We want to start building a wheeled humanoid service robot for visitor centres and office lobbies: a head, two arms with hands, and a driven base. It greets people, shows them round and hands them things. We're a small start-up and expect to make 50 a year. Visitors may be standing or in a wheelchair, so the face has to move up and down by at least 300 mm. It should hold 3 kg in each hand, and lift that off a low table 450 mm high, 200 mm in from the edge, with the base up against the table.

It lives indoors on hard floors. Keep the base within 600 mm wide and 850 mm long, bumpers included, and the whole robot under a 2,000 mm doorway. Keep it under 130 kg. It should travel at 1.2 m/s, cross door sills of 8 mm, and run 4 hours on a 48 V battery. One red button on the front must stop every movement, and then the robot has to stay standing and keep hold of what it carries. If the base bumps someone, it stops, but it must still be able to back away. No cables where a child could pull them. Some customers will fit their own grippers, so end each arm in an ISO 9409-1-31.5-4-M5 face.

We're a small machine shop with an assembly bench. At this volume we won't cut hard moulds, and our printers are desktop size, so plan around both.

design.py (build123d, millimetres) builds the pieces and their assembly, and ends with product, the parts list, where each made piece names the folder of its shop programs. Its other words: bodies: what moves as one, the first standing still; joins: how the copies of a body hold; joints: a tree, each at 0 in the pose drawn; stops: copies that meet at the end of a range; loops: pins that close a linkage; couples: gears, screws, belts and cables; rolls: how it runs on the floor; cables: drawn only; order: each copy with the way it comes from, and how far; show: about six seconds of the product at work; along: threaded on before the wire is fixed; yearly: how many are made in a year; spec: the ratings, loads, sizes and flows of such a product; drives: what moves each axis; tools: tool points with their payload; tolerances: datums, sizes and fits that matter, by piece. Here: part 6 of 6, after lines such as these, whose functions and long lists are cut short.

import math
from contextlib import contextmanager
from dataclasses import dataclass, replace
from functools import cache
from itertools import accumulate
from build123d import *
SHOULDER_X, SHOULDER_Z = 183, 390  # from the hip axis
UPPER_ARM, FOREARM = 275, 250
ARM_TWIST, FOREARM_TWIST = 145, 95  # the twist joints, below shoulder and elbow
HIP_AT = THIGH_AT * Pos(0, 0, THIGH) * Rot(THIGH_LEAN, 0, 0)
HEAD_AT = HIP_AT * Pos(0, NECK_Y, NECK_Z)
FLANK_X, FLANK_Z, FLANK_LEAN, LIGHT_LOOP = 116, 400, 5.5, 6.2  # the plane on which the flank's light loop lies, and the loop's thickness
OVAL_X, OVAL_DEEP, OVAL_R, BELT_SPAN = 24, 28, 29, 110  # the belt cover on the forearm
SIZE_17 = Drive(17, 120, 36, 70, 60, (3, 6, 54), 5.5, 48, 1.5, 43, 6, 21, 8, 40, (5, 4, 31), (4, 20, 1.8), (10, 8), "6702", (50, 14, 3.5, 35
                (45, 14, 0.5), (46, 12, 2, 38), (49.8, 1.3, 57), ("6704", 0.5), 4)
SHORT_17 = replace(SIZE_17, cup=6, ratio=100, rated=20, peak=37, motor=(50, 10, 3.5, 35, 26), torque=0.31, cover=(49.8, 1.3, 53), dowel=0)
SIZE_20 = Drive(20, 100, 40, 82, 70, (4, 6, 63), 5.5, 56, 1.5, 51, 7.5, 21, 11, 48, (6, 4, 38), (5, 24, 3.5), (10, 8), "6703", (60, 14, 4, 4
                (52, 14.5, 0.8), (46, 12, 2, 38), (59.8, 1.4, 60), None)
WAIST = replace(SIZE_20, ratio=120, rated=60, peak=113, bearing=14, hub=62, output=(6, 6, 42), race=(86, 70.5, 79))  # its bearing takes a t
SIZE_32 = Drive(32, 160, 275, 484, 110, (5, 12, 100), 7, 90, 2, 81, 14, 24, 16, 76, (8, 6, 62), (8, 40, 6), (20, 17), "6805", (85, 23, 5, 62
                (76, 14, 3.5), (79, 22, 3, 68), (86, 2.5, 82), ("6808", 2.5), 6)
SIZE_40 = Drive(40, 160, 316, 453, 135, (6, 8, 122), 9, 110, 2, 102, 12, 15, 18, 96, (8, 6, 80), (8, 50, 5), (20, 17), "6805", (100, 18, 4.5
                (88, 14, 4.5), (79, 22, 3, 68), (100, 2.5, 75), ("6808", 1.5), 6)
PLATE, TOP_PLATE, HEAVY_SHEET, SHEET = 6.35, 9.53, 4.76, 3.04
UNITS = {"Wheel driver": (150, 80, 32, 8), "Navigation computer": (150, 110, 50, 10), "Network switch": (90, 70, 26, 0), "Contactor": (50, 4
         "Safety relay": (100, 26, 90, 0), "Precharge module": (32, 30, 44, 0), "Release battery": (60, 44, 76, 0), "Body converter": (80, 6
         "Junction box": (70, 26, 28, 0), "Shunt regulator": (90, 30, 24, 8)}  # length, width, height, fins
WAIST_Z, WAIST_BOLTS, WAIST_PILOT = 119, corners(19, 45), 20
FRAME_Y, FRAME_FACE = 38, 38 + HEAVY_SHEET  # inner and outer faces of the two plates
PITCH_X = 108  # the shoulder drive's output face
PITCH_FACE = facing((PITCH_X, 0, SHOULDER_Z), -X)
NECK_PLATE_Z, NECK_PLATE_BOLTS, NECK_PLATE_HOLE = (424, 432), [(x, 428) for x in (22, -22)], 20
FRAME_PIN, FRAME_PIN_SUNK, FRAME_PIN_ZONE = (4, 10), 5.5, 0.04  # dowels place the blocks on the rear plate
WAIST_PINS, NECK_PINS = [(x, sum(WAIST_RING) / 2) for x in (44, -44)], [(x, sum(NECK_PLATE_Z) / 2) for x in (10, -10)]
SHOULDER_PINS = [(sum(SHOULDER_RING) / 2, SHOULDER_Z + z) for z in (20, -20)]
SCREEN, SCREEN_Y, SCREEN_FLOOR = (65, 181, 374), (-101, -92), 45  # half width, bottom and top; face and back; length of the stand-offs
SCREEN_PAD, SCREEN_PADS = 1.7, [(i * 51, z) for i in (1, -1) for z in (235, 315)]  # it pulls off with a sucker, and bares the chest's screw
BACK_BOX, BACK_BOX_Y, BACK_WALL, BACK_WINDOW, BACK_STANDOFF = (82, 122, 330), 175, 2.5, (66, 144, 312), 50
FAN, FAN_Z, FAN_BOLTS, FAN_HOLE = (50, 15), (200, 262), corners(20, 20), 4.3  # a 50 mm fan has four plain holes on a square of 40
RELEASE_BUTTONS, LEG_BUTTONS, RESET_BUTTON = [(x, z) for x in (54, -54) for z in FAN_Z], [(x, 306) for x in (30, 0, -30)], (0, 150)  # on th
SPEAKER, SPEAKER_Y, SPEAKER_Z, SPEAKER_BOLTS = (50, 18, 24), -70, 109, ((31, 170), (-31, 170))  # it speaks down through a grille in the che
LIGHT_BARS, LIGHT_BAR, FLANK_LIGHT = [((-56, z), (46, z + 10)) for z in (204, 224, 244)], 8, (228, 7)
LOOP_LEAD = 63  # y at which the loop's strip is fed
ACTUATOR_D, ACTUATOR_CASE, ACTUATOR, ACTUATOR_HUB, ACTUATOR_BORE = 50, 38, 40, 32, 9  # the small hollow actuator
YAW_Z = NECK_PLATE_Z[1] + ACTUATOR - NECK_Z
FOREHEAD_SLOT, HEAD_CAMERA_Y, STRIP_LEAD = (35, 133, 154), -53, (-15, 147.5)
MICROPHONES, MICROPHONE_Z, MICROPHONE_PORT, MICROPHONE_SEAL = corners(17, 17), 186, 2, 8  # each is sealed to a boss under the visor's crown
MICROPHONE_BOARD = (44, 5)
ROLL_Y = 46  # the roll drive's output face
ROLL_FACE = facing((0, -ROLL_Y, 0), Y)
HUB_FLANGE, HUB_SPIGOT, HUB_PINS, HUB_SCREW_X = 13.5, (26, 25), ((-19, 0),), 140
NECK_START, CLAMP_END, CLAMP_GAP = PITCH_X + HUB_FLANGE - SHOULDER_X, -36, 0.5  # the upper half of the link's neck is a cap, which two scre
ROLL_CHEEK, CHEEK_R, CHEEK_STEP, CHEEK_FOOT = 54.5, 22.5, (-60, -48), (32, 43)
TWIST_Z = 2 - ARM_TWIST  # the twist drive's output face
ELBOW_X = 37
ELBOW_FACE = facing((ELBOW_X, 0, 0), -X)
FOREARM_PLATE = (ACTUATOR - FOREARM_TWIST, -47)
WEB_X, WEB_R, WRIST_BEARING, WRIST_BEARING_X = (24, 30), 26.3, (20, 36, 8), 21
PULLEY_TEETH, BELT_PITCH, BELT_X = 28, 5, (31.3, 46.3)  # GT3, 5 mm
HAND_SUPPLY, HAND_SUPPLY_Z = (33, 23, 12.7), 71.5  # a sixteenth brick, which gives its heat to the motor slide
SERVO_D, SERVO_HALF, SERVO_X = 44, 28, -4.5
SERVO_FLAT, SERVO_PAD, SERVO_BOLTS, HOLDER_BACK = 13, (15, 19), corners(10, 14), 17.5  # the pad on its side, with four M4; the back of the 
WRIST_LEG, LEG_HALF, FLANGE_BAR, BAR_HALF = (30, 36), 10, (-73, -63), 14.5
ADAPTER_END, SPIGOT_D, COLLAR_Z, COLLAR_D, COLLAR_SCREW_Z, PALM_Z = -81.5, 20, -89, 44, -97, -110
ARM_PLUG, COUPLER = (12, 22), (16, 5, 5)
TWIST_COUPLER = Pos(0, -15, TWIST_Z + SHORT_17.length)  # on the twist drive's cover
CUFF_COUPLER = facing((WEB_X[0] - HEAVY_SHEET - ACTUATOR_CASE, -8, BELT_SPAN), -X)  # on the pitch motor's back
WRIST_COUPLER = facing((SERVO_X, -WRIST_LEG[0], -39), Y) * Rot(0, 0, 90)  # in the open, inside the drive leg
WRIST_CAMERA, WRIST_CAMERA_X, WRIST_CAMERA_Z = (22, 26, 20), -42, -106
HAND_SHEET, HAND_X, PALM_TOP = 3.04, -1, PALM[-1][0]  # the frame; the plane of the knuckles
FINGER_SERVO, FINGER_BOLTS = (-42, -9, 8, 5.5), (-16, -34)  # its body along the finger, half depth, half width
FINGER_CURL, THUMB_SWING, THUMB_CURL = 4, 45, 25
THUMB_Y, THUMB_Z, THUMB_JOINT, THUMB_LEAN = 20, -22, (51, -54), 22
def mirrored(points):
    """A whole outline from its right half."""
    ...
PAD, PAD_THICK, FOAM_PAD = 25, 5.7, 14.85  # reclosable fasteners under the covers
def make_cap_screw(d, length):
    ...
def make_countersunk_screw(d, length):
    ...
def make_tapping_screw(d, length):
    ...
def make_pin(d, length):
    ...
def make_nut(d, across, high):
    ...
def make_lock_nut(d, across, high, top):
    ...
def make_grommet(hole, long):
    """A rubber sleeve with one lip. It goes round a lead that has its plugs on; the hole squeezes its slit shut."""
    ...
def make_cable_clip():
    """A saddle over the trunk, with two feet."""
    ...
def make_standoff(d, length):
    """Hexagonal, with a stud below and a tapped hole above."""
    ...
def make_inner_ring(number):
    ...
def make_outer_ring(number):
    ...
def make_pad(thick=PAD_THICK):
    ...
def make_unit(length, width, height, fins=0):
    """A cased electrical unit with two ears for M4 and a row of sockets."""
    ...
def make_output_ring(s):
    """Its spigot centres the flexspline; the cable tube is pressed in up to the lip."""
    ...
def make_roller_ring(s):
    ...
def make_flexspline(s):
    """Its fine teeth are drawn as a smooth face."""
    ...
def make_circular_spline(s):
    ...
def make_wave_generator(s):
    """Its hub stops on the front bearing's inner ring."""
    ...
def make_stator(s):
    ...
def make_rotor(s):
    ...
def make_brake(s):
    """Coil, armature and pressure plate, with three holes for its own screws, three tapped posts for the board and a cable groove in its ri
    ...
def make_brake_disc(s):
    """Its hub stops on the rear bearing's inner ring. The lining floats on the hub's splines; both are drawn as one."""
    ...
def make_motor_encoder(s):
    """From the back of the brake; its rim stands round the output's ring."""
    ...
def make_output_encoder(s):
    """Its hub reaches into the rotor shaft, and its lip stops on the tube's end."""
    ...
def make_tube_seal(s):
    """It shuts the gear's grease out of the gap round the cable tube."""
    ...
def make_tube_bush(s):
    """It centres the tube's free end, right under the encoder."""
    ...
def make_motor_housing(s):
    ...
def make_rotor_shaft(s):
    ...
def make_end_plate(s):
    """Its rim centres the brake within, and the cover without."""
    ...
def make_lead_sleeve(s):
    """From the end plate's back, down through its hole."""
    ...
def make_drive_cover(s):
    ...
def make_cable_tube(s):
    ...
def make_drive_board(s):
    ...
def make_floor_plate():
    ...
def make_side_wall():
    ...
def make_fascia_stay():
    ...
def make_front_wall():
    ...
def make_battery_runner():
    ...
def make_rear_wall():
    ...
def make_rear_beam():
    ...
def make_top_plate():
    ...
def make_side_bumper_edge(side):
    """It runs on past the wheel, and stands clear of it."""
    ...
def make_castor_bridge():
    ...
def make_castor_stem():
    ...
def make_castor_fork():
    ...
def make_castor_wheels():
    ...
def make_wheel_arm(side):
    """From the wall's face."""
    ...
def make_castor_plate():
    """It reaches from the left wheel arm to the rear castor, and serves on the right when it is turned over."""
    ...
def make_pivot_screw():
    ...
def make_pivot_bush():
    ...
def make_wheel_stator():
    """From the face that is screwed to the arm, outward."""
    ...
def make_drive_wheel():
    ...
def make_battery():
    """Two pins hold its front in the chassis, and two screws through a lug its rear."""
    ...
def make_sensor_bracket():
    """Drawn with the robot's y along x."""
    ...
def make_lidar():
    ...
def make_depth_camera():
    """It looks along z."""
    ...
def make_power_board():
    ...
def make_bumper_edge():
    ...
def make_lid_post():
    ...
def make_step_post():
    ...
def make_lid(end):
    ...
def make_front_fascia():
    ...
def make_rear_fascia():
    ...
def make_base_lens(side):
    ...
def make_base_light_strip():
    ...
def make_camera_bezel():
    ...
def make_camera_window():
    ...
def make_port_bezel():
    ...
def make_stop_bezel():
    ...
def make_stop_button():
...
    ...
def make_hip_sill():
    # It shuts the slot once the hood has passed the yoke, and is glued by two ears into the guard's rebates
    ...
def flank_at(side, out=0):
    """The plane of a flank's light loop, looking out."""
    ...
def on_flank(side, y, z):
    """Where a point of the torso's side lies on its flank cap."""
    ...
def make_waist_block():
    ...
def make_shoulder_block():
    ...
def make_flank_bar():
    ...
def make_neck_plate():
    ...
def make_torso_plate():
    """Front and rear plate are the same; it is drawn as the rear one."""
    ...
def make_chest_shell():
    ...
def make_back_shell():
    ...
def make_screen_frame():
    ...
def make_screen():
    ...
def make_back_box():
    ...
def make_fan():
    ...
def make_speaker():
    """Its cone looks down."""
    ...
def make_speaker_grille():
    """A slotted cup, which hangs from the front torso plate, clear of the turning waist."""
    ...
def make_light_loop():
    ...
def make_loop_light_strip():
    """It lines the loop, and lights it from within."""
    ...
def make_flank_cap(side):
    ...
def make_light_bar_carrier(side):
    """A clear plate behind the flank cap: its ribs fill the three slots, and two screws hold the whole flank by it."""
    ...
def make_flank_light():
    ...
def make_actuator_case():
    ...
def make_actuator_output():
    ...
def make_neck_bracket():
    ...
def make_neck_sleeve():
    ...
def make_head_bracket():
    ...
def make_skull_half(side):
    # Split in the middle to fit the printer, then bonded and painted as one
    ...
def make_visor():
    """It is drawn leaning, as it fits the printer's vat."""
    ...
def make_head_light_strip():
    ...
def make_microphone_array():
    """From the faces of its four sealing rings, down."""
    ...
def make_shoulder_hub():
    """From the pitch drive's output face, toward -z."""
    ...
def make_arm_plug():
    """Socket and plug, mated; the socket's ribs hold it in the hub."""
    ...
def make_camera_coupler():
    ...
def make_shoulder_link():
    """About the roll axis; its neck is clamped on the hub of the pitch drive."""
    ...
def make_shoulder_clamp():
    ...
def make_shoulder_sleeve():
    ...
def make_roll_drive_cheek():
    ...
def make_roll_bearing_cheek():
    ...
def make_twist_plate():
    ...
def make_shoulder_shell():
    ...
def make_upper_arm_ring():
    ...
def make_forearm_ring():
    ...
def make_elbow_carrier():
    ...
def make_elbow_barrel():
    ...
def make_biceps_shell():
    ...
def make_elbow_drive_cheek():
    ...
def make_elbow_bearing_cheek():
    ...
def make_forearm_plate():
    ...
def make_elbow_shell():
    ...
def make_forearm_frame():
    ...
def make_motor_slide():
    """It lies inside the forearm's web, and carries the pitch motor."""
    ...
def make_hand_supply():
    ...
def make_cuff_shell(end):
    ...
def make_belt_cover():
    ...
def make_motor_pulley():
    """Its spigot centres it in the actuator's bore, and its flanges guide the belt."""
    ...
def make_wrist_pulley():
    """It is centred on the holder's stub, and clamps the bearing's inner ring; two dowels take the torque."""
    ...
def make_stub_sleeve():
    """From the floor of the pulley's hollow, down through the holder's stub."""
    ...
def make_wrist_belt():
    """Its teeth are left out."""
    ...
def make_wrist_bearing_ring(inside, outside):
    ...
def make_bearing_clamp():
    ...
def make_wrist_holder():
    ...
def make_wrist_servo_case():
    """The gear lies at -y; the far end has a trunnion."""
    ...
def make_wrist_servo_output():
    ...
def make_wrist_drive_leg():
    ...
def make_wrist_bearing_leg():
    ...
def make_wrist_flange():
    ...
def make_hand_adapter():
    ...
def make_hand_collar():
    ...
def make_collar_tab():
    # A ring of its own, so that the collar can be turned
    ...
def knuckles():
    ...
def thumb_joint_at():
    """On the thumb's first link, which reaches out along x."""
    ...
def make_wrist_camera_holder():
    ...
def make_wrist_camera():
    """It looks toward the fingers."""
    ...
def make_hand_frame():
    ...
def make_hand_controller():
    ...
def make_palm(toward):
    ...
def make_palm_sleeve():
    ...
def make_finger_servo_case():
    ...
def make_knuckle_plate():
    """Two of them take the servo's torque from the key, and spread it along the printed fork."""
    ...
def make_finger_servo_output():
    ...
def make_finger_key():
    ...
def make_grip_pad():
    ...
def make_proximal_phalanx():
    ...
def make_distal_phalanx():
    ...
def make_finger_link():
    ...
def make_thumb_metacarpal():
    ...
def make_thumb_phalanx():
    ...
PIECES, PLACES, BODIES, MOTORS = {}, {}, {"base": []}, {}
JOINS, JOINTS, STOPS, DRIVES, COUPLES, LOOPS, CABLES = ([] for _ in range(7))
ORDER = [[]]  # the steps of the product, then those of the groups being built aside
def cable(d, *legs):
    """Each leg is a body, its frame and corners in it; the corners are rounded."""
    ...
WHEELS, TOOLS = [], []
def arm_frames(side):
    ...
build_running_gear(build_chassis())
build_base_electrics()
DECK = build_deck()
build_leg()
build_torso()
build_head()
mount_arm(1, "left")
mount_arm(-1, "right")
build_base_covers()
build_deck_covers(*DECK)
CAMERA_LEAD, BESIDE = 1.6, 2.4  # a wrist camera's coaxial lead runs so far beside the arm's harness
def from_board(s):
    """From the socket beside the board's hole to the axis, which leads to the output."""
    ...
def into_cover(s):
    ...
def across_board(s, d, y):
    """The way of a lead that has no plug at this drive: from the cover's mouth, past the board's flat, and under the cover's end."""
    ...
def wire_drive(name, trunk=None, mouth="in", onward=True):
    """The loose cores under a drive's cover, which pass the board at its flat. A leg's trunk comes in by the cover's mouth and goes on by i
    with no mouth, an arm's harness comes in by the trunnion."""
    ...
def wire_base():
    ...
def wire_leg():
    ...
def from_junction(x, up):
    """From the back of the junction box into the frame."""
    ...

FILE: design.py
def wire_torso():
    torso = lambda d, *points: cable(d, ("torso", HIP_AT, *points))
    below, above = 241, 298  # the converter's rows of sockets
    wire_drive("waist", onward=False)
    cable(3, ("torso", HIP_AT, *from_junction(-28, -8), (-44, 0, 260), (-44, 0, WAIST_Z + into_cover(WAIST)[0][2])), ("torso", HIP_AT * Pos(0, 0, WAIST_Z), *into_cover(WAIST)))
    torso(4, from_junction(-8, -8)[0], (-8, -54, 314), (-8, -54, above))
    torso(3, *from_junction(12, -8), (12, 0, 240), (12, FRAME_FACE, 240))  # Ethernet and CAN to the main computer
    torso(4, (20, -54, below), (20, -54, 228), (20, 0, 228), (20, FRAME_FACE, 228))
    torso(4, (-15, FRAME_FACE, 248), (-15, 10, 248), (-15, 0, 322), (-15, SCREEN_Y[1] - SCREEN_PAD, 322))
    torso(3, (28, FRAME_FACE, 232), (28, -55, 232), (15, -60, 200), (15, SPEAKER_Y, 155), (15, SPEAKER_Y, SPEAKER_Z + SPEAKER[2]))
    for k, (x, z) in enumerate([*RELEASE_BUTTONS, RESET_BUTTON]):
        start, lane = -20 + 10 * k, 116 + 3 * k
        torso(2, (-start, FRAME_FACE + UNITS["Junction box"][2], 316), (-start, 84, 316), (-start, 96, 294), (-start, lane, 294), (x or -34, lane, 274), (x or -34, lane, z), (x, 138, z), (x, BACK_BOX_Y - 26, z))
    for z in FAN_Z:
        torso(3, (10, FRAME_FACE + 62, z), (10, 125, z), (23, 135, z + 12), (23, BACK_BOX_Y - BACK_WALL - FAN[1], z + 12))
    for start, (x, z) in zip((28, 5, -28), LEG_BUTTONS):
        torso(2, (start, FRAME_FACE + UNITS["Junction box"][2], 316), (start, 84, 316), (start, 96, 302), (x, 135, z), (x, BACK_BOX_Y - 26, z))
    for side in (1, -1):
        light = flank_at(side, LIGHT_LOOP) * Pos(*on_flank(side, 0, FLANK_LIGHT[0]), FLANK_LIGHT[1] - 3)
        cable(3, ("torso", HIP_AT, (side * 30, -54, above), (side * 30, -54, 312), (side * 30, 0, 312), (side * 70, 0, 240)), ("torso", HIP_AT * light, (0, 0, -12), (0, 0, 0)))
        cable(3, ("torso", HIP_AT * light, (0, 10, 0), (0, 10, -7)), ("torso", HIP_AT * flank_at(side, LIGHT_LOOP), (*on_flank(side, LOOP_LEAD, FLANK_LIGHT[0]), -3)))
    torso(3, from_junction(0, 9)[0], (0, 7, 331), (0, 7, NECK_PLATE_Z[1]))
    through_neck = lambda x, y, start: (("torso", HIP_AT, *start, (x, y, 365), (x, y, NECK_PLATE_Z[1])), ("neck", HEAD_AT, (x, y, YAW_Z)))
    cable(3, *through_neck(1.6, 0, (from_junction(9, 9)[0], (9, 5, 331))), ("neck", HEAD_AT, (1.6, 0, -ACTUATOR_D / 2)))
    camera_z = sum(FOREHEAD_SLOT[1:]) / 2 - 4
    leads = [(3, -1.6, 0, 0, ((5, FRAME_FACE, 250), (5, 16, 250), (5, 16, 322)), ((0, -30, 100), (0, -30, camera_z), (0, HEAD_CAMERA_Y, camera_z))),  # USB 3 to the camera
             (1.6, 0, 2.6, 0, ((5, FRAME_FACE, 254), (5, 22, 254), (5, 22, 322)), ((-20, -20, 100), (-8, 20, 130), (-8, 0, 160), (-8, 0, MICROPHONE_Z - MICROPHONE_BOARD[1])))]  # USB
    for beside in (-0.6, 0.6):  # 24 V to the light strip and its return: two cores of 0.14 mm2
        leads.append((1.2, beside, -2.6, beside, ((8 + beside, -54, above), (8 + beside, -54, 320), (8 + beside, -12, 320)),
                      ((-35 + beside, -25, 110), *((x, STRIP_LEAD[0], STRIP_LEAD[1] + beside) for x in (-45, -74)))))
    for d, x, y, beside, start, end in leads:
        cable(d, *through_neck(x, y, start), ("neck", HEAD_AT, (x, y, -34 + beside), (-37 + beside, y, -34 + beside)),
              ("head", HEAD_AT, (-37 + beside, y, 0), (-34 + beside, y, 35), (-30 + beside, y - 28, 62), *end))


def wire_arm(side, word):
    link, upper, elbow, forearm, wrist = arm_frames(side)
    torso, palm = HIP_AT * Rot(0, 0, 90 - 90 * side), wrist * Pos(0, 0, PALM_Z)
    shoulder_body, upper_body, elbow_body, forearm_body, cuff, hand = (f"{word} {part}" for part in ("shoulder", "upper arm", "elbow", "forearm", "cuff", "hand"))
    for joint in ("shoulder pitch", "shoulder roll", "arm twist", "elbow"):
        wire_drive(f"{word} {joint}", mouth=None if joint == "arm twist" else "in")
    cable(3, ("torso", HIP_AT, *from_junction(side * (PITCH_X - into_cover(SIZE_20)[0][2]), 8)), ("torso", torso * PITCH_FACE, *into_cover(SIZE_20)))
    roll, bend = link * ROLL_FACE * Rot(0, 0, 30), elbow * ELBOW_FACE * Rot(0, 0, 180)
    to_roll = (-33, 0, 0), (-33, 28, 0), (-25.6, into_cover(SIZE_17)[0][2] - ROLL_Y - 1.5, 13.5)
    to_twist = (0, 2 - ROLL_CHEEK, 0), (0, 2 - ROLL_CHEEK, -42.5), (0, 0, -42.5)
    to_elbow = (0, 0, 115), (0, -16, 108), (-8, -15, 80), (-22, -14, 71), (-20.5, 0, 60), (-21.5, 0, 39)
    to_forearm = (ELBOW_X + 4, 0, 0), (ELBOW_X + 3, 0, -39)
    socket_back, plug_back = ((NECK_START + HUB_SPIGOT[1] - back, 0, 0) for back in (ARM_PLUG[1], 0))
    cable(3, ("torso", torso * PITCH_FACE, *from_board(SIZE_20)), (shoulder_body, link, socket_back))
    cable(3, (shoulder_body, link, plug_back, *to_roll), (shoulder_body, roll, into_cover(SIZE_17)[1]))
    cable(3, (shoulder_body, roll, *from_board(SIZE_17)), (upper_body, upper, *to_twist, (0, 0, TWIST_Z + SHORT_17.length + 4), (-3, 0, TWIST_Z + SHORT_17.length - 2)))
    cable(3, (upper_body, upper * Pos(0, 0, TWIST_Z), *from_board(SHORT_17)), (elbow_body, elbow, *to_elbow), (elbow_body, bend, *into_cover(SHORT_17)))
    cable(3, (elbow_body, bend, *from_board(SHORT_17)), (forearm_body, forearm, *to_forearm, (7, 0, -39), (7, 0, FOREARM_PLATE[0])))
    cable(3, (forearm_body, forearm, (0, 0, FOREARM_PLATE[0])), (cuff, wrist, (0, 0, FOREARM - FOREARM_TWIST), (0, 0, BELT_SPAN + ACTUATOR_D / 2)))
    base_plate, over_pulley = WEB_X[0] - HEAVY_SHEET, BELT_X[1] + 1.9
    cable(3, (cuff, wrist, (-8, 0, BELT_SPAN - ACTUATOR_D / 2), (-8, 0, HAND_SUPPLY_Z), (base_plate - HAND_SUPPLY[2], 0, HAND_SUPPLY_Z)))
    cable(3, (cuff, wrist, (base_plate, 0, 69), (40, 0, 69), (46, 13, 45), (over_pulley, 12, 25), (over_pulley, 0.9, 0)), (f"{word} wrist", wrist, (30, 0.9, 0), (SERVO_FLAT, 0.9, 0)))
    bus_x, lead_z = HAND_X + FINGER_SERVO[2] - 6, WRIST_CAMERA_Z + 2  # the hand controller's face
    cable(3, (f"{word} wrist", wrist, (SERVO_X, 24, -SERVO_D / 2)), (hand, wrist, (SERVO_X, 28, -31), (SERVO_X, 28, FLANGE_BAR[1] + 7), (0, 0, FLANGE_BAR[1] + 7), (0, 0, -103)), (hand, palm, (-3, -0.8, -1), (-3, -0.8, -9), (-12, 0, -14), (-12, 0, -36), (bus_x, 0, -40)))
    down_tube = lambda s, y: (*across_board(s, CAMERA_LEAD, y), (0, y, across_board(s, CAMERA_LEAD, y)[2][2]), (0, y, s.motor_z))
    out_of = lambda end: [(end * (COUPLER[0] / 2 + more), 0, COUPLER[2] / 2) for more in (0, 6)]
    cable(CAMERA_LEAD, ("torso", HIP_AT, (side * 19.5, FRAME_FACE, 250), (side * 19.5, 16, 250), (side * 19.5, 16, 335), (side * 5.5, 6, 352), (side * 5.5, 0, SHOULDER_Z + BESIDE)),
          (shoulder_body, link * Pos(0, 0, BESIDE), socket_back))
    cable(CAMERA_LEAD, (shoulder_body, link * Pos(0, 0, BESIDE), plug_back, *to_roll), (shoulder_body, roll, *down_tube(SIZE_17, -BESIDE)),
          (upper_body, upper * Pos(BESIDE, 0), *to_twist[:2], (0, -30, -42.5), (15, -22, -56)), (upper_body, upper * TWIST_COUPLER, *out_of(1)[::-1]))
    cable(CAMERA_LEAD, (upper_body, upper * TWIST_COUPLER, *out_of(-1)), (upper_body, upper, (-13, 4, -60), (BESIDE, 2, -60), (BESIDE, 0, TWIST_Z + SHORT_17.motor_z)),
          (elbow_body, elbow * Pos(0, -BESIDE), *to_elbow), (elbow_body, bend * Pos(0, BESIDE), into_cover(SHORT_17)[0], *down_tube(SHORT_17, 0)),
          (forearm_body, forearm * Pos(0, -BESIDE), *to_forearm, (0, 0, -39), (0, 0, FOREARM_PLATE[0])),
          (cuff, wrist, (0, -BESIDE, 138.5), (-22, -BESIDE, 138.5)), (cuff, wrist * CUFF_COUPLER, *out_of(1)[::-1]))
    cable(CAMERA_LEAD, (cuff, wrist * CUFF_COUPLER, *out_of(-1)), (cuff, wrist, (-21.5, -4, 83), (-10, 0, 58.5), (38, 0, 58.5), (46, -13, 45), (over_pulley, -12, 25), (over_pulley, -1.6, 0)),
          (f"{word} wrist", wrist, (30, -1.6, 0), (SERVO_FLAT + 1, -1.6, 0), (SERVO_FLAT + 1, -1.6, -24), (2, -16, -24)), (hand, wrist * WRIST_COUPLER, *out_of(-1)[::-1]))
    cable(CAMERA_LEAD, (hand, wrist * WRIST_COUPLER, *out_of(1)), (hand, wrist, (0, -BESIDE, FLANGE_BAR[1] + 7), (0, -BESIDE, -92), (0, 0, lead_z), (WRIST_CAMERA_X, 0, lead_z)))
    for at, y in zip(knuckles(), (-12, -4, 4, 12)):
        cable(1.2, (hand, palm, (bus_x, y, -50), (-4, y, -50)), (hand, palm * at, (FINGER_SERVO[0] - 4, 3, 0), (FINGER_SERVO[0], 3, 0)))
    toward = -side
    cable(1.2, (hand, palm, (bus_x, -toward * 8, -36), (-4, -toward * 8, -36), (-4, -toward * 8, THUMB_Z - FINGER_SERVO[3])))
    reach = palm * Pos(HAND_X, toward * THUMB_Y, THUMB_Z) * Rot(0, 0, toward * (90 + THUMB_SWING))
    lead = FINGER_SERVO[0] - 2.5
    for core in (0.65, -0.65):
        cable(1.2, (hand, palm * Pos(0, core, 0), (bus_x, toward * 10, -36), (-12, toward * 10, -35), (-13, toward * 13, -26)), (f"{word} thumb base", reach * Pos(0, 0, core), (20, toward * 8.5, -5), (21, toward * 4, -12)),
              (f"{word} thumb base", reach * thumb_joint_at() * Pos(0, 0, core), (lead, 14, 0), (lead, 2, 0), (FINGER_SERVO[0], 0, 0)))


wire_base()
wire_leg()
wire_torso()
wire_arm(1, "left")
wire_arm(-1, "right")

if __name__ == "__main__":
    def placed(name, piece):
        return [at * piece for at in PLACES[name]]

    assembly = Compound(children=[
        *placed("Floor plate", make_floor_plate()),  # Floor plate
        *placed("Side wall", make_side_wall()),  # Side wall
        *placed("Front wall", make_front_wall()),  # Front wall
        *placed("Battery runner", make_battery_runner()),  # Battery runner
        *placed("Rear wall", make_rear_wall()),  # Rear wall
        *placed("Rear beam", make_rear_beam()),  # Rear beam
        *placed("Top plate", make_top_plate()),  # Top plate
        *placed("Fascia stay", make_fascia_stay()),  # Fascia stay
        *placed("Grommet 32x9.5", make_grommet(32, 9.5)),  # Grommet 32x9.5
        *placed("Grommet 28x6.35", make_grommet(28, 6.35)),  # Grommet 28x6.35
        *placed("Left wheel arm", make_wheel_arm(1)),  # Left wheel arm
        *placed("Pivot bush", make_pivot_bush()),  # Pivot bush
        *placed("Wheel stator", make_wheel_stator()),  # Wheel stator
        *placed("Drive wheel", make_drive_wheel()),  # Drive wheel
        *placed("Cap screw M6x14, thread lock", make_cap_screw(6, 14)),  # Cap screw M6x14, thread lock
        *placed("Pivot screw", make_pivot_screw()),  # Pivot screw
        *placed("Nut M12, thread lock", make_nut(12, 18, 10.8)),  # Nut M12, thread lock
        *placed("Right wheel arm", make_wheel_arm(-1)),  # Right wheel arm
        *placed("Castor plate", make_castor_plate()),  # Castor plate
        *placed("Castor stem", make_castor_stem()),  # Castor stem
        *placed("Castor fork", make_castor_fork()),  # Castor fork
        *placed("Castor wheels", make_castor_wheels()),  # Castor wheels
        *placed("Lock nut M10", make_lock_nut(10, 16, 8.4, 11.4)),  # Lock nut M10
        *placed("Cap screw M6x20, thread lock", make_cap_screw(6, 20)),  # Cap screw M6x20, thread lock
        *placed("Castor bridge", make_castor_bridge()),  # Castor bridge
        *placed("Cap screw M5x10, thread lock", make_cap_screw(5, 10)),  # Cap screw M5x10, thread lock
        *placed("Bumper edge", make_bumper_edge()),  # Bumper edge
        *placed("Cap screw M4x8, thread lock", make_cap_screw(4, 8)),  # Cap screw M4x8, thread lock
        *placed("Lid post", make_lid_post()),  # Lid post
        *placed("Countersunk screw M4x16, thread lock", make_countersunk_screw(4, 16)),  # Countersunk screw M4x16, thread lock
        *placed("Left bumper edge", make_side_bumper_edge(1)),  # Left bumper edge
        *placed("Right bumper edge", make_side_bumper_edge(-1)),  # Right bumper edge
        *placed("Base converter", make_unit(*UNITS["Base converter"])),  # Base converter
        *placed("Contactor", make_unit(*UNITS["Contactor"])),  # Contactor
        *placed("Safety relay", make_unit(*UNITS["Safety relay"])),  # Safety relay
        *placed("Precharge module", make_unit(*UNITS["Precharge module"])),  # Precharge module
        *placed("Release battery", make_unit(*UNITS["Release battery"])),  # Release battery
        *placed("Standoff M3x10", make_standoff(3, 10)),  # Standoff M3x10
        *placed("Power board", make_power_board()),  # Power board
        *placed("Cap screw M3x6, thread lock", make_cap_screw(3, 6)),  # Cap screw M3x6, thread lock
        *placed("Wheel driver", make_unit(*UNITS["Wheel driver"])),  # Wheel driver
        *placed("Shunt regulator", make_unit(*UNITS["Shunt regulator"])),  # Shunt regulator
        *placed("Sensor bracket", make_sensor_bracket()),  # Sensor bracket
        *placed("Grommet 14x3", make_grommet(14, 3)),  # Grommet 14x3
        *placed("Depth camera", make_depth_camera()),  # Depth camera
        *placed("Cap screw M3x8, thread lock", make_cap_screw(3, 8)),  # Cap screw M3x8, thread lock
        *placed("Cap screw M5x8, thread lock", make_cap_screw(5, 8)),  # Cap screw M5x8, thread lock
        *placed("Deck plate", make_deck_plate()),  # Deck plate
        *placed("Step post", make_step_post()),  # Step post
        *placed("Grommet 22x6.35", make_grommet(22, 6.35)),  # Grommet 22x6.35
        *placed("Pedestal", make_pedestal()),  # Pedestal
        *placed("Cap screw M8x20, thread lock", make_cap_screw(8, 20)),  # Cap screw M8x20, thread lock
        *placed("Navigation computer", make_unit(*UNITS["Navigation computer"])),  # Navigation computer
        *placed("Network switch", make_unit(*UNITS["Network switch"])),  # Network switch
        *placed("Circular spline 40", make_circular_spline(SIZE_40)),  # Circular spline 40
        *placed("Output ring 40", make_output_ring(SIZE_40)),  # Output ring 40
        *placed("Roller ring 40", make_roller_ring(SIZE_40)),  # Roller ring 40
        *placed("Flexspline 40", make_flexspline(SIZE_40)),  # Flexspline 40
        *placed("Cable tube 40", make_cable_tube(SIZE_40)),  # Cable tube 40
        *placed("Motor housing 40", make_motor_housing(SIZE_40)),  # Motor housing 40
        *placed("Stator 40", make_stator(SIZE_40)),  # Stator 40
        *placed("Bearing 6805 inner ring", make_inner_ring("6805")),  # Bearing 6805 inner ring
        *placed("Bearing 6805 outer ring", make_outer_ring("6805")),  # Bearing 6805 outer ring
        *placed("Rotor shaft 40", make_rotor_shaft(SIZE_40)),  # Rotor shaft 40
        *placed("Tube seal 20", make_tube_seal(SIZE_32)),  # Tube seal 20
        *placed("Tube bush 20", make_tube_bush(SIZE_32)),  # Tube bush 20
        *placed("Rotor 40", make_rotor(SIZE_40)),  # Rotor 40
        *placed("Wave generator 40", make_wave_generator(SIZE_40)),  # Wave generator 40
        *placed("End plate 40", make_end_plate(SIZE_40)),  # End plate 40
        *placed("Lead sleeve 40", make_lead_sleeve(SIZE_40)),  # Lead sleeve 40

        *placed("Brake disc 40", make_brake_disc(SIZE_40)),  # Brake disc 40
        *placed("Brake 40", make_brake(SIZE_40)),  # Brake 40
        *placed("Cap screw M3x16, thread lock", make_cap_screw(3, 16)),  # Cap screw M3x16, thread lock
        *placed("Motor encoder ring 40", make_motor_encoder(SIZE_40)),  # Motor encoder ring 40
        *placed("Cap screw M6x45, thread lock", make_cap_screw(6, 45)),  # Cap screw M6x45, thread lock
        *placed("Output encoder ring 40", make_output_encoder(SIZE_40)),  # Output encoder ring 40
        *placed("Leg drive board", make_drive_board(SIZE_32)),  # Leg drive board
        *placed("Drive cover 40", make_drive_cover(SIZE_40)),  # Drive cover 40
        *placed("Grommet 12x2.7", make_grommet(12, 2.7)),  # Grommet 12x2.7
        *placed("Cap screw M4x16, thread lock", make_cap_screw(4, 16)),  # Cap screw M4x16, thread lock
        *placed("Bearing 6808 inner ring", make_inner_ring("6808")),  # Bearing 6808 inner ring
        *placed("Bearing 6808 outer ring", make_outer_ring("6808")),  # Bearing 6808 outer ring
        *placed("Left shank plate", make_shank_plate(1)),  # Left shank plate
        *placed("Circular spline 32", make_circular_spline(SIZE_32)),  # Circular spline 32
        *placed("Output ring 32", make_output_ring(SIZE_32)),  # Output ring 32
        *placed("Roller ring 32", make_roller_ring(SIZE_32)),  # Roller ring 32
        *placed("Flexspline 32", make_flexspline(SIZE_32)),  # Flexspline 32
        *placed("Cable tube 32", make_cable_tube(SIZE_32)),  # Cable tube 32
        *placed("Motor housing 32", make_motor_housing(SIZE_32)),  # Motor housing 32
        *placed("Stator 32", make_stator(SIZE_32)),  # Stator 32
        *placed("Rotor shaft 32", make_rotor_shaft(SIZE_32)),  # Rotor shaft 32
        *placed("Rotor 32", make_rotor(SIZE_32)),  # Rotor 32
        *placed("Wave generator 32", make_wave_generator(SIZE_32)),  # Wave generator 32
        *placed("End plate 32", make_end_plate(SIZE_32)),  # End plate 32
        *placed("Lead sleeve 32", make_lead_sleeve(SIZE_32)),  # Lead sleeve 32
        *placed("Brake disc 32", make_brake_disc(SIZE_32)),  # Brake disc 32
        *placed("Brake 32", make_brake(SIZE_32)),  # Brake 32
        *placed("Motor encoder ring 32", make_motor_encoder(SIZE_32)),  # Motor encoder ring 32
        *placed("Cap screw M5x55, thread lock", make_cap_screw(5, 55)),  # Cap screw M5x55, thread lock
        *placed("Output encoder ring 32", make_output_encoder(SIZE_32)),  # Output encoder ring 32
        *placed("Drive cover 32", make_drive_cover(SIZE_32)),  # Drive cover 32
        *placed("Cap screw M3x12, thread lock", make_cap_screw(3, 12)),  # Cap screw M3x12, thread lock
        *placed("Shank web", make_shank_web()),  # Shank web
        *placed("Countersunk screw M5x20, thread lock", make_countersunk_screw(5, 20)),  # Countersunk screw M5x20, thread lock
        *placed("Pin 6x18", make_pin(6, 18)),  # Pin 6x18
        *placed("Countersunk screw M8x25, thread lock", make_countersunk_screw(8, 25)),  # Countersunk screw M8x25, thread lock
        *placed("Right shank plate", make_shank_plate(-1)),  # Right shank plate
        *placed("Knee trunnion", make_knee_trunnion()),  # Knee trunnion
        *placed("Countersunk screw M6x20, thread lock", make_countersunk_screw(6, 20)),  # Countersunk screw M6x20, thread lock
        *placed("Trunk plug", make_trunk_plug()),  # Trunk plug
        *placed("Cable clip", make_cable_clip()),  # Cable clip
        *placed("Cover fastener", make_pad()),  # Cover fastener
        *placed("Front shank cover", make_shank_cover(-1)),  # Front shank cover
        *placed("Rear shank cover", make_shank_cover(1)),  # Rear shank cover
        *placed("Left shank cheek", make_shank_cheek(1)),  # Left shank cheek
        *placed("Right shank cheek", make_shank_cheek(-1)),  # Right shank cheek
        *placed("Left thigh plate", make_thigh_plate(1)),  # Left thigh plate
        *placed("Hip hub", make_hip_hub()),  # Hip hub
        *placed("Hip yoke", make_hip_yoke()),  # Hip yoke
        *placed("Countersunk screw M8x55, thread lock", make_countersunk_screw(8, 55)),  # Countersunk screw M8x55, thread lock
        *placed("Thigh web", make_thigh_web()),  # Thigh web
        *placed("Countersunk screw M8x20, thread lock", make_countersunk_screw(8, 20)),  # Countersunk screw M8x20, thread lock
        *placed("Right thigh plate", make_thigh_plate(-1)),  # Right thigh plate
        *placed("Hip hood", make_hip_hood()),  # Hip hood
        *placed("Hip slot guard", make_hip_slot_guard()),  # Hip slot guard
        *placed("Cap screw M4x12, nylon patch", make_cap_screw(4, 12)),  # Cap screw M4x12, nylon patch
        *placed("Hip sill", make_hip_sill()),  # Hip sill
        *placed("Thigh front cover", make_thigh_front_cover()),  # Thigh front cover
        *placed("Thigh cover rib", make_thigh_cover_rib()),  # Thigh cover rib
        *placed("Foam-backed cover fastener", make_pad(FOAM_PAD)),  # Foam-backed cover fastener
        *placed("Thigh rear cover", make_thigh_rear_cover()),  # Thigh rear cover
        *placed("Thigh cheek", make_thigh_cheek()),  # Thigh cheek
        *placed("Waist block", make_waist_block()),  # Waist block
        *placed("Pin 4x10", make_pin(4, 10)),  # Pin 4x10
        *placed("Circular spline 20 waist", make_circular_spline(WAIST)),  # Circular spline 20 waist
        *placed("Motor housing 20", make_motor_housing(SIZE_20)),  # Motor housing 20
        *placed("Stator 20", make_stator(SIZE_20)),  # Stator 20
        *placed("Bearing 6703 inner ring", make_inner_ring("6703")),  # Bearing 6703 inner ring
        *placed("Bearing 6703 outer ring", make_outer_ring("6703")),  # Bearing 6703 outer ring
        *placed("Rotor shaft 20", make_rotor_shaft(SIZE_20)),  # Rotor shaft 20
        *placed("Tube seal 10", make_tube_seal(SIZE_17)),  # Tube seal 10
        *placed("Tube bush 10", make_tube_bush(SIZE_17)),  # Tube bush 10
        *placed("Rotor 20", make_rotor(SIZE_20)),  # Rotor 20
        *placed("Wave generator 20 waist", make_wave_generator(WAIST)),  # Wave generator 20 waist
        *placed("End plate 20", make_end_plate(SIZE_20)),  # End plate 20
        *placed("Lead sleeve 20", make_lead_sleeve(SIZE_20)),  # Lead sleeve 20
        *placed("Brake disc 20", make_brake_disc(SIZE_20)),  # Brake disc 20
        *placed("Brake 20", make_brake(SIZE_20)),  # Brake 20
        *placed("Cap screw M2x14, thread lock", make_cap_screw(2, 14)),  # Cap screw M2x14, thread lock
        *placed("Motor encoder ring 20", make_motor_encoder(SIZE_20)),  # Motor encoder ring 20
        *placed("Cap screw M4x30, thread lock", make_cap_screw(4, 30)),  # Cap screw M4x30, thread lock
        *placed("Output ring 20 waist", make_output_ring(WAIST)),  # Output ring 20 waist
        *placed("Roller ring 20 waist", make_roller_ring(WAIST)),  # Roller ring 20 waist
        *placed("Flexspline 20 waist", make_flexspline(WAIST)),  # Flexspline 20 waist
        *placed("Cap screw M5x16, thread lock", make_cap_screw(5, 16)),  # Cap screw M5x16, thread lock
        *placed("Cable tube 20 waist", make_cable_tube(WAIST)),  # Cable tube 20 waist
        *placed("Output encoder ring 20", make_output_encoder(SIZE_20)),  # Output encoder ring 20
        *placed("Arm drive board", make_drive_board(SIZE_17)),  # Arm drive board
        *placed("Cap screw M2x6, thread lock", make_cap_screw(2, 6)),  # Cap screw M2x6, thread lock
        *placed("Drive cover 20", make_drive_cover(SIZE_20)),  # Drive cover 20
        *placed("Grommet 8.5x1.6", make_grommet(8.5, 1.6)),  # Grommet 8.5x1.6
        *placed("Grommet 16x1.4", make_grommet(16, 1.4)),  # Grommet 16x1.4
        *placed("Cap screw M2.5x10, thread lock", make_cap_screw(2.5, 10)),  # Cap screw M2.5x10, thread lock
        *placed("Waist hub", make_waist_hub()),  # Waist hub
        *placed("Torso plate", make_torso_plate()),  # Torso plate
        *placed("Shoulder block", make_shoulder_block()),  # Shoulder block
        *placed("Circular spline 20", make_circular_spline(SIZE_20)),  # Circular spline 20
        *placed("Output ring 20", make_output_ring(SIZE_20)),  # Output ring 20
        *placed("Roller ring 20", make_roller_ring(SIZE_20)),  # Roller ring 20
        *placed("Flexspline 20", make_flexspline(SIZE_20)),  # Flexspline 20
        *placed("Cap screw M5x12, thread lock", make_cap_screw(5, 12)),  # Cap screw M5x12, thread lock
        *placed("Cable tube 20", make_cable_tube(SIZE_20)),  # Cable tube 20
        *placed("Wave generator 20", make_wave_generator(SIZE_20)),  # Wave generator 20
        *placed("Cap screw M4x40, thread lock", make_cap_screw(4, 40)),  # Cap screw M4x40, thread lock
        *placed("Cap screw M5x14, thread lock", make_cap_screw(5, 14)),  # Cap screw M5x14, thread lock
        *placed("Flank bar", make_flank_bar()),  # Flank bar
        *placed("Neck plate", make_neck_plate()),  # Neck plate
        *placed("Grommet 20x8", make_grommet(20, 8)),  # Grommet 20x8
        *placed("Actuator case", make_actuator_case()),  # Actuator case
        *placed("Actuator output", make_actuator_output()),  # Actuator output
        *placed("Countersunk screw M4x14, thread lock", make_countersunk_screw(4, 14)),  # Countersunk screw M4x14, thread lock
        *placed("Cap screw M4x12, thread lock", make_cap_screw(4, 12)),  # Cap screw M4x12, thread lock
        *placed("Main computer", make_unit(*UNITS["Main computer"])),  # Main computer
        *placed("Cap screw M4x6, thread lock", make_cap_screw(4, 6)),  # Cap screw M4x6, thread lock
        *placed("Body converter", make_unit(*UNITS["Body converter"])),  # Body converter
        *placed("Junction box", make_unit(*UNITS["Junction box"])),  # Junction box
        *placed("Speaker grille", make_speaker_grille()),  # Speaker grille
        *placed("Speaker", make_speaker()),  # Speaker
        *placed("Standoff M4x45", make_standoff(4, 45)),  # Standoff M4x45
        *placed("Standoff M4x50", make_standoff(4, 50)),  # Standoff M4x50
        *placed("Standoff M3x30", make_standoff(3, 30)),  # Standoff M3x30
        *placed("Chest shell", make_chest_shell()),  # Chest shell
        *placed("Screen frame", make_screen_frame()),  # Screen frame
        *placed("Countersunk screw M4x12, thread lock", make_countersunk_screw(4, 12)),  # Countersunk screw M4x12, thread lock
        *placed("Screen fastener", make_pad(SCREEN_PAD)),  # Screen fastener
        *placed("Screen", make_screen()),  # Screen
        *placed("Back box", make_back_box()),  # Back box
        *placed("Fan", make_fan()),  # Fan
        *placed("Cap screw M4x25", make_cap_screw(4, 25)),  # Cap screw M4x25
        *placed("Lock nut M4", make_lock_nut(4, 7, 3.2, 5)),  # Lock nut M4
        *placed("Release button", make_power_switch()),  # Release button
        *placed("Panel nut", make_panel_nut()),  # Panel nut
        *placed("Reset button", make_power_switch()),  # Reset button
        *placed("Back shell", make_back_shell()),  # Back shell
        *placed("Left flank cap", make_flank_cap(1)),  # Left flank cap
        *placed("Left light bar carrier", make_light_bar_carrier(1)),  # Left light bar carrier
        *placed("Flank light", make_flank_light()),  # Flank light
        *placed("Light loop", make_light_loop()),  # Light loop
        *placed("Loop light strip", make_loop_light_strip()),  # Loop light strip
        *placed("Right flank cap", make_flank_cap(-1)),  # Right flank cap
        *placed("Right light bar carrier", make_light_bar_carrier(-1)),  # Right light bar carrier
        *placed("Neck bracket", make_neck_bracket()),  # Neck bracket
        *placed("Grommet 9x8", make_grommet(9, 8)),  # Grommet 9x8
        *placed("Head bracket", make_head_bracket()),  # Head bracket
        *placed("Cap screw M4x14, thread lock", make_cap_screw(4, 14)),  # Cap screw M4x14, thread lock
        *placed("Neck sleeve", make_neck_sleeve()),  # Neck sleeve
        *placed("Right skull half", make_skull_half(-1)),  # Right skull half
        *placed("Left skull half", make_skull_half(1)),  # Left skull half
        *placed("Tapping screw 2.9x13", make_tapping_screw(2.9, 13)),  # Tapping screw 2.9x13
        *placed("Visor", make_visor()),  # Visor
        *placed("Microphone array", make_microphone_array()),  # Microphone array
        *placed("Head light strip", make_head_light_strip()),  # Head light strip
        *placed("Shoulder hub", make_shoulder_hub()),  # Shoulder hub
        *placed("Pin 6x16", make_pin(6, 16)),  # Pin 6x16
        *placed("Cap screw M6x16, thread lock", make_cap_screw(6, 16)),  # Cap screw M6x16, thread lock
        *placed("Arm plug", make_arm_plug()),  # Arm plug
        *placed("Shoulder link", make_shoulder_link()),  # Shoulder link
        *placed("Shoulder clamp", make_shoulder_clamp()),  # Shoulder clamp
        *placed("Circular spline 17", make_circular_spline(SIZE_17)),  # Circular spline 17
        *placed("Output ring 17", make_output_ring(SIZE_17)),  # Output ring 17
        *placed("Roller ring 17", make_roller_ring(SIZE_17)),  # Roller ring 17
        *placed("Flexspline 17", make_flexspline(SIZE_17)),  # Flexspline 17
        *placed("Cable tube 17", make_cable_tube(SIZE_17)),  # Cable tube 17
        *placed("Motor housing 17", make_motor_housing(SIZE_17)),  # Motor housing 17
        *placed("Stator 17", make_stator(SIZE_17)),  # Stator 17
        *placed("Bearing 6702 inner ring", make_inner_ring("6702")),  # Bearing 6702 inner ring
        *placed("Bearing 6702 outer ring", make_outer_ring("6702")),  # Bearing 6702 outer ring
        *placed("Rotor shaft 17", make_rotor_shaft(SIZE_17)),  # Rotor shaft 17
        *placed("Rotor 17", make_rotor(SIZE_17)),  # Rotor 17
        *placed("Wave generator 17", make_wave_generator(SIZE_17)),  # Wave generator 17
        *placed("End plate 17", make_end_plate(SIZE_17)),  # End plate 17
        *placed("Lead sleeve 17", make_lead_sleeve(SIZE_17)),  # Lead sleeve 17
        *placed("Brake disc 17", make_brake_disc(SIZE_17)),  # Brake disc 17
        *placed("Brake 17", make_brake(SIZE_17)),  # Brake 17
        *placed("Motor encoder ring 17", make_motor_encoder(SIZE_17)),  # Motor encoder ring 17
        *placed("Cap screw M3x35, thread lock", make_cap_screw(3, 35)),  # Cap screw M3x35, thread lock
        *placed("Output encoder ring 17", make_output_encoder(SIZE_17)),  # Output encoder ring 17
        *placed("Drive cover 17", make_drive_cover(SIZE_17)),  # Drive cover 17
        *placed("Grommet 8.5x1.5", make_grommet(8.5, 1.5)),  # Grommet 8.5x1.5
        *placed("Shoulder sleeve", make_shoulder_sleeve()),  # Shoulder sleeve
        *placed("Bearing 6704 inner ring", make_inner_ring("6704")),  # Bearing 6704 inner ring
        *placed("Bearing 6704 outer ring", make_outer_ring("6704")),  # Bearing 6704 outer ring
        *placed("Roll drive cheek", make_roll_drive_cheek()),  # Roll drive cheek
        *placed("Pin 4x14", make_pin(4, 14)),  # Pin 4x14
        *placed("Countersunk screw M5x16, thread lock", make_countersunk_screw(5, 16)),  # Countersunk screw M5x16, thread lock
        *placed("Roll bearing cheek", make_roll_bearing_cheek()),  # Roll bearing cheek
        *placed("Twist plate", make_twist_plate()),  # Twist plate
        *placed("Circular spline 17 short", make_circular_spline(SHORT_17)),  # Circular spline 17 short
        *placed("Output ring 17 short", make_output_ring(SHORT_17)),  # Output ring 17 short
        *placed("Flexspline 17 short", make_flexspline(SHORT_17)),  # Flexspline 17 short
        *placed("Cable tube 17 short", make_cable_tube(SHORT_17)),  # Cable tube 17 short
        *placed("Motor housing 17 short", make_motor_housing(SHORT_17)),  # Motor housing 17 short
        *placed("Stator 17 short", make_stator(SHORT_17)),  # Stator 17 short
        *placed("Rotor shaft 17 short", make_rotor_shaft(SHORT_17)),  # Rotor shaft 17 short
        *placed("Rotor 17 short", make_rotor(SHORT_17)),  # Rotor 17 short
        *placed("Wave generator 17 short", make_wave_generator(SHORT_17)),  # Wave generator 17 short
        *placed("Cap screw M3x20, thread lock", make_cap_screw(3, 20)),  # Cap screw M3x20, thread lock
        *placed("Camera coupler", make_camera_coupler()),  # Camera coupler
        *placed("Shoulder shell", make_shoulder_shell()),  # Shoulder shell
        *placed("Upper arm ring", make_upper_arm_ring()),  # Upper arm ring
        *placed("Cap screw M2.5x5, thread lock", make_cap_screw(2.5, 5)),  # Cap screw M2.5x5, thread lock
        *placed("Elbow carrier", make_elbow_carrier()),  # Elbow carrier
        *placed("Grommet 10x8", make_grommet(10, 8)),  # Grommet 10x8
        *placed("Countersunk screw M5x14, thread lock", make_countersunk_screw(5, 14)),  # Countersunk screw M5x14, thread lock
        *placed("Elbow barrel", make_elbow_barrel()),  # Elbow barrel
        *placed("Biceps shell", make_biceps_shell()),  # Biceps shell
        *placed("Elbow drive cheek", make_elbow_drive_cheek()),  # Elbow drive cheek
        *placed("Countersunk screw M5x10, thread lock", make_countersunk_screw(5, 10)),  # Countersunk screw M5x10, thread lock
        *placed("Elbow bearing cheek", make_elbow_bearing_cheek()),  # Elbow bearing cheek
        *placed("Forearm plate", make_forearm_plate()),  # Forearm plate
        *placed("Countersunk screw M4x10, thread lock", make_countersunk_screw(4, 10)),  # Countersunk screw M4x10, thread lock
        *placed("Elbow shell", make_elbow_shell()),  # Elbow shell
        *placed("Forearm ring", make_forearm_ring()),  # Forearm ring
        *placed("Forearm frame", make_forearm_frame()),  # Forearm frame
        *placed("Grommet 9x12", make_grommet(9, 12)),  # Grommet 9x12
        *placed("Countersunk screw M4x20, thread lock", make_countersunk_screw(4, 20)),  # Countersunk screw M4x20, thread lock
        *placed("Motor slide", make_motor_slide()),  # Motor slide
        *placed("Countersunk screw M3x10, thread lock", make_countersunk_screw(3, 10)),  # Countersunk screw M3x10, thread lock
        *placed("Forearm converter", make_hand_supply()),  # Forearm converter
        *placed("Cap screw M4x10, thread lock", make_cap_screw(4, 10)),  # Cap screw M4x10, thread lock
        *placed("Wrist bearing inner ring", make_wrist_bearing_ring(WRIST_BEARING[0], 27.9)),  # Wrist bearing inner ring
        *placed("Wrist bearing outer ring", make_wrist_bearing_ring(28, WRIST_BEARING[1])),  # Wrist bearing outer ring
        *placed("Bearing clamp", make_bearing_clamp()),  # Bearing clamp
        *placed("Wrist servo case", make_wrist_servo_case()),  # Wrist servo case
        *placed("Wrist servo output", make_wrist_servo_output()),  # Wrist servo output
        *placed("Wrist holder", make_wrist_holder()),  # Wrist holder
        *placed("Pin 3x8", make_pin(3, 8)),  # Pin 3x8
        *placed("Pin 3x10", make_pin(3, 10)),  # Pin 3x10
        *placed("Wrist drive leg", make_wrist_drive_leg()),  # Wrist drive leg
        *placed("Countersunk screw M3x12, thread lock", make_countersunk_screw(3, 12)),  # Countersunk screw M3x12, thread lock
        *placed("Wrist flange", make_wrist_flange()),  # Wrist flange
        *placed("Grommet 9x7", make_grommet(9, 7)),  # Grommet 9x7
        *placed("Wrist bearing leg", make_wrist_bearing_leg()),  # Wrist bearing leg
        *placed("Wrist pulley", make_wrist_pulley()),  # Wrist pulley
        *placed("Stub sleeve", make_stub_sleeve()),  # Stub sleeve
        *placed("Motor pulley", make_motor_pulley()),  # Motor pulley
        *placed("Cap screw M4x20, thread lock", make_cap_screw(4, 20)),  # Cap screw M4x20, thread lock
        *placed("Wrist belt", make_wrist_belt()),  # Wrist belt
        *placed("Cuff shell A", make_cuff_shell(-1)),  # Cuff shell A
        *placed("Cuff shell B", make_cuff_shell(1)),  # Cuff shell B
        *placed("Belt cover", make_belt_cover()),  # Belt cover
        *placed("Hand adapter", make_hand_adapter()),  # Hand adapter
        *placed("Pin 5x12", make_pin(5, 12)),  # Pin 5x12
        *placed("Cap screw M5x18, thread lock", make_cap_screw(5, 18)),  # Cap screw M5x18, thread lock
        *placed("Hand frame", make_hand_frame()),  # Hand frame
        *placed("Grommet 7x3", make_grommet(7, 3)),  # Grommet 7x3
        *placed("Finger servo case", make_finger_servo_case()),  # Finger servo case
        *placed("Finger servo output", make_finger_servo_output()),  # Finger servo output
        *placed("Finger link", make_finger_link()),  # Finger link
        *placed("Distal phalanx", make_distal_phalanx()),  # Distal phalanx
        *placed("Pin 2x8", make_pin(2, 8)),  # Pin 2x8
        *placed("Grip pad", make_grip_pad()),  # Grip pad
        *placed("Proximal phalanx", make_proximal_phalanx()),  # Proximal phalanx
        *placed("Knuckle plate", make_knuckle_plate()),  # Knuckle plate
        *placed("Finger key", make_finger_key()),  # Finger key
        *placed("Pin 2x14", make_pin(2, 14)),  # Pin 2x14
        *placed("Hand controller", make_hand_controller()),  # Hand controller
        *placed("Left palm", make_palm(-1)),  # Left palm
        *placed("Thumb metacarpal", make_thumb_metacarpal()),  # Thumb metacarpal
        *placed("Cap screw M2x5, thread lock", make_cap_screw(2, 5)),  # Cap screw M2x5, thread lock
        *placed("Thumb phalanx", make_thumb_phalanx()),  # Thumb phalanx
        *placed("Palm sleeve", make_palm_sleeve()),  # Palm sleeve
        *placed("Hand collar", make_hand_collar()),  # Hand collar
        *placed("Collar tab", make_collar_tab()),  # Collar tab
        *placed("Cap screw M3x30, thread lock", make_cap_screw(3, 30)),  # Cap screw M3x30, thread lock
        *placed("Wrist camera holder", make_wrist_camera_holder()),  # Wrist camera holder
        *placed("Wrist camera", make_wrist_camera()),  # Wrist camera
        *placed("Right palm", make_palm(1)),  # Right palm
        *placed("Battery", make_battery()),  # Battery
        *placed("Front lid", make_lid(-1)),  # Front lid
        *placed("Front fascia", make_front_fascia()),  # Front fascia
        *placed("Left front panel", make_side_panel(1, -1)),  # Left front panel
        *placed("Right front panel", make_side_panel(-1, -1)),  # Right front panel
        *placed("Left base lens", make_base_lens(1)),  # Left base lens
        *placed("Base light strip", make_base_light_strip()),  # Base light strip
        *placed("Right base lens", make_base_lens(-1)),  # Right base lens
        *placed("Camera bezel", make_camera_bezel()),  # Camera bezel
        *placed("Port bezel", make_port_bezel()),  # Port bezel
        *placed("Stop bezel", make_stop_bezel()),  # Stop bezel
        *placed("Camera window", make_camera_window()),  # Camera window
        *placed("Stop button", make_stop_button()),  # Stop button
        *placed("Stop contact block", make_stop_contact_block()),  # Stop contact block
        *placed("Charging socket", make_charging_socket()),  # Charging socket
        *placed("Power switch", make_power_switch()),  # Power switch
        *placed("Countersunk screw M3x10, nylon patch", make_countersunk_screw(3, 10)),  # Countersunk screw M3x10, nylon patch
        *placed("Rear lid", make_lid(1)),  # Rear lid
        *placed("Rear fascia", make_rear_fascia()),  # Rear fascia
        *placed("Left rear panel", make_side_panel(1, 1)),  # Left rear panel
        *placed("Right rear panel", make_side_panel(-1, 1)),  # Right rear panel
        *placed("Lidar", make_lidar()),  # Lidar
        *placed("Deck cover", make_deck_cover()),  # Deck cover
        *placed("Step cover", make_step_cover()),  # Step cover
        *placed("Left tower half", make_tower_half(1)),  # Left tower half
        *placed("Right tower half", make_tower_half(-1)),  # Right tower half
    ])


def grip(word, curl):
    return {**{f"{word} {name} finger": curl for name in ("index", "middle", "ring", "little")}, f"{word} thumb swing": curl / 2, f"{word} thumb": curl / 10}


def pin_places(points, y):
    return {"features": [{"at": [x, y, z], "position": FRAME_PIN_ZONE} for x, z in points]}


product = {
    "name": "Wheeled humanoid service robot",
    "yearly": 50,
    "pieces": PIECES,
    "bodies": BODIES,
    "joins": JOINS,
    "joints": JOINTS,
    "stops": STOPS,
    "drives": DRIVES,
    "couples": COUPLES,
    "loops": LOOPS,
    "tools": TOOLS,
    # The torso frame's dowel holes are reamed on the mill, to close places.
    "tolerances": {"Torso plate": pin_places(WAIST_PINS + NECK_PINS + mirrored(SHOULDER_PINS), FRAME_Y + 2), "Waist block": pin_places(WAIST_PINS, FRAME_Y - 2),
                   "Shoulder block": pin_places(SHOULDER_PINS, FRAME_Y - 2), "Neck plate": pin_places(NECK_PINS, FRAME_Y - 2)},
    # The robot stands on its front castors, 254 or more before the drive axle, and on the rockers' pivots, 92 behind it; no spring lifts it. Unloaded and upright, its centre
    #   of mass lies 30 behind the axle. The controller keeps it, with the load, from 170 before the axle to 40 behind it, speeds up and brakes with 0.7 m/s2 at most,
    #   and keeps each joint within its rated torque. Pushed over backward, it tilts 3.5 degrees onto the rockers' stops, and then stands on the rear castors.
    "rolls": {"along": [0, -1, 0], "wheels": WHEELS},
    # 48 V, battery (30 Ah, 60 A peak) -> power board, main fuse 40 A; the charging socket feeds it through 10 A.
    # 48 V drive rail, through two contactors in series; the shunt regulator takes what the drives feed back:
    #   20 A fuse -> wheel driver (2 x 15 A peak) -> one cable to each hub motor, with its encoder and brake;
    #   15 A fuse -> trunk -> ankle, knee and hip boards (20 A peak in each motor, in cores of 1.5 mm2; together about 6 A from the rail as the body rises) -> junction box in the torso;
    #   5 A each from there -> waist board; both neck actuators; each arm, chained from board to board: shoulder pitch (8 A peak in the motor, in cores of 0.6 mm2), shoulder roll,
    #   arm twist and elbow (4 A), then the forearm twist and wrist pitch actuators, and the forearm converter.
    #   Each drive board runs its own motor, its brake (24 V, chopped from the rail) and its two encoder rings; CAN FD goes with the power.
    # 24 V, each forearm converter (6 A), from the drive rail: wrist roll servo (3 A) and hand controller (3 A) with its six finger servos.
    # 48 V logic rail, ahead of the contactors, through 10 A and the power switch's transistor: base converter, and two cores of the trunk, through 5 A, to the body converter.
    # 24 V, base converter (10 A): navigation computer with lidar, base camera and network switch; safety relay; base light strips; the release battery's charger.
    # 24 V, body converter (6 A): main computer with screen, speaker and two fans; flank and head lights; 3.9 A in all, and no drive.
    # 5 V, from the main computer's USB, each by a lead of its own: head camera and microphones. 12 V, from its GMSL2 inputs, over their coaxial leads: wrist cameras.
    # Stop button -> safety relay -> both contactors' coils, the precharge module and the wheel driver's safe torque off. A mirror contact of the first contactor, and of that
    #   one only, switches the braking resistor across the drive rail, which falls whatever the motors feed back: under 34 V each board's gate drivers and brake go dead.
    #   All 34 drives are cut; the brakes close by their springs, and the fingers' worms lock.
    # Reset button -> safety relay, which reads the other mirror contact of each, and then closes the first contactor; that ends the dump. It then closes the precharge module,
    #   which lies across the second one: 4.7 ohm fills the rail, with the drives idle at 0.8 A. Within 6 V of the battery (40 to 54.75 V) the module is ready, and the second closes.
    # Bumper edges, those of the sides in series with the front one -> two more circuits of the safety relay -> the wheel driver only; the contactors stay closed. It stops the wheels, and while an edge stays pressed it lets them
    #   turn only away from that edge, or straight back from a side edge, at 0.1 m/s.
    # 24 V brake release, from the release battery (3 A), which needs neither the main battery nor the power switch, through the second contactor's mirror contact, so that it is
    #   live only while the drives are cut -> trunk -> junction box -> seven hold-to-run buttons on the back box. Each feeds one release core: to the wheel driver (0.7 A); to the
    #   board of ankle, knee, hip or waist (1 A in all); to the boards and actuators of either arm (1.3 A). On a board it opens the brake through a diode and a transistor of its own. A freed leg
    #   or arm sinks slowly, as its motors then feed the braking resistor: the knee at about 20 degrees a second.
    # The trunk (2 x 1.5 mm2, 2 x 1 mm2, one CAN and two Ethernet pairs, seven cores for release and reset, of which one ends at the hip and one at the knee) and each arm's harness (2 x 0.6 mm2, CAN and release) are loose PTFE cores,
    #   which share a joint's twist along its whole bore; each is one plain cable here, simplified. Their plugs pass the covers' mouths and the cable tubes; the trunk parts
    #   at a plug in shank and thigh, and ends in ferrules at the junction box. A motor's leads get their plug on the bench, once the end plate is on.
    # An arm's harness and camera lead part at the plug in the shoulder hub, whose crimp contacts are clicked in after threading. The camera's lead goes on in four lengths,
    #   with MMCX plugs of 3.6, which pass every bore and go in before the harness. The hand's two leads unplug in the open wrist, at the coupler and at the roll servo.
    "cables": CABLES,
    "order": ORDER[0],
    "show": [
        {"move": {"roll": 300, "ankle": -25, "knee": 48, "hip": -23, "neck yaw": -25, "right shoulder pitch": 45, "right shoulder roll": 45, "right elbow": 80, "right arm twist": 30}, "seconds": 1.5},
        {"move": {"right arm twist": -15, "right wrist roll": 25, "right forearm twist": 60, "neck yaw": 25}, "seconds": 0.7},
        {"move": {"ankle": 8, "knee": -22, "hip": 34, "waist": -20, "neck yaw": 15, "neck pitch": 20, "right shoulder pitch": 0, "right shoulder roll": 10, "right elbow": 20, "right arm twist": 0,
                  "right wrist roll": 0, "right forearm twist": 0, "left shoulder pitch": 65, "left elbow": 15, "left wrist pitch": -20}, "seconds": 1.6},
        {"move": grip("left", 42), "seconds": 0.7},
        {"move": {"ankle": -10, "knee": 20, "hip": -10, "waist": 25, "neck yaw": 0, "neck pitch": 0, "left shoulder pitch": 35, "left shoulder roll": 10, "left arm twist": 15, "left elbow": 55,
                  "left forearm twist": 70, "left wrist pitch": 0, "left wrist roll": -15, **grip("right", 30)}, "seconds": 1.5},
    ],
    "spec": {"grams": 110000, "volts": 48, "run_hours": 4},
}
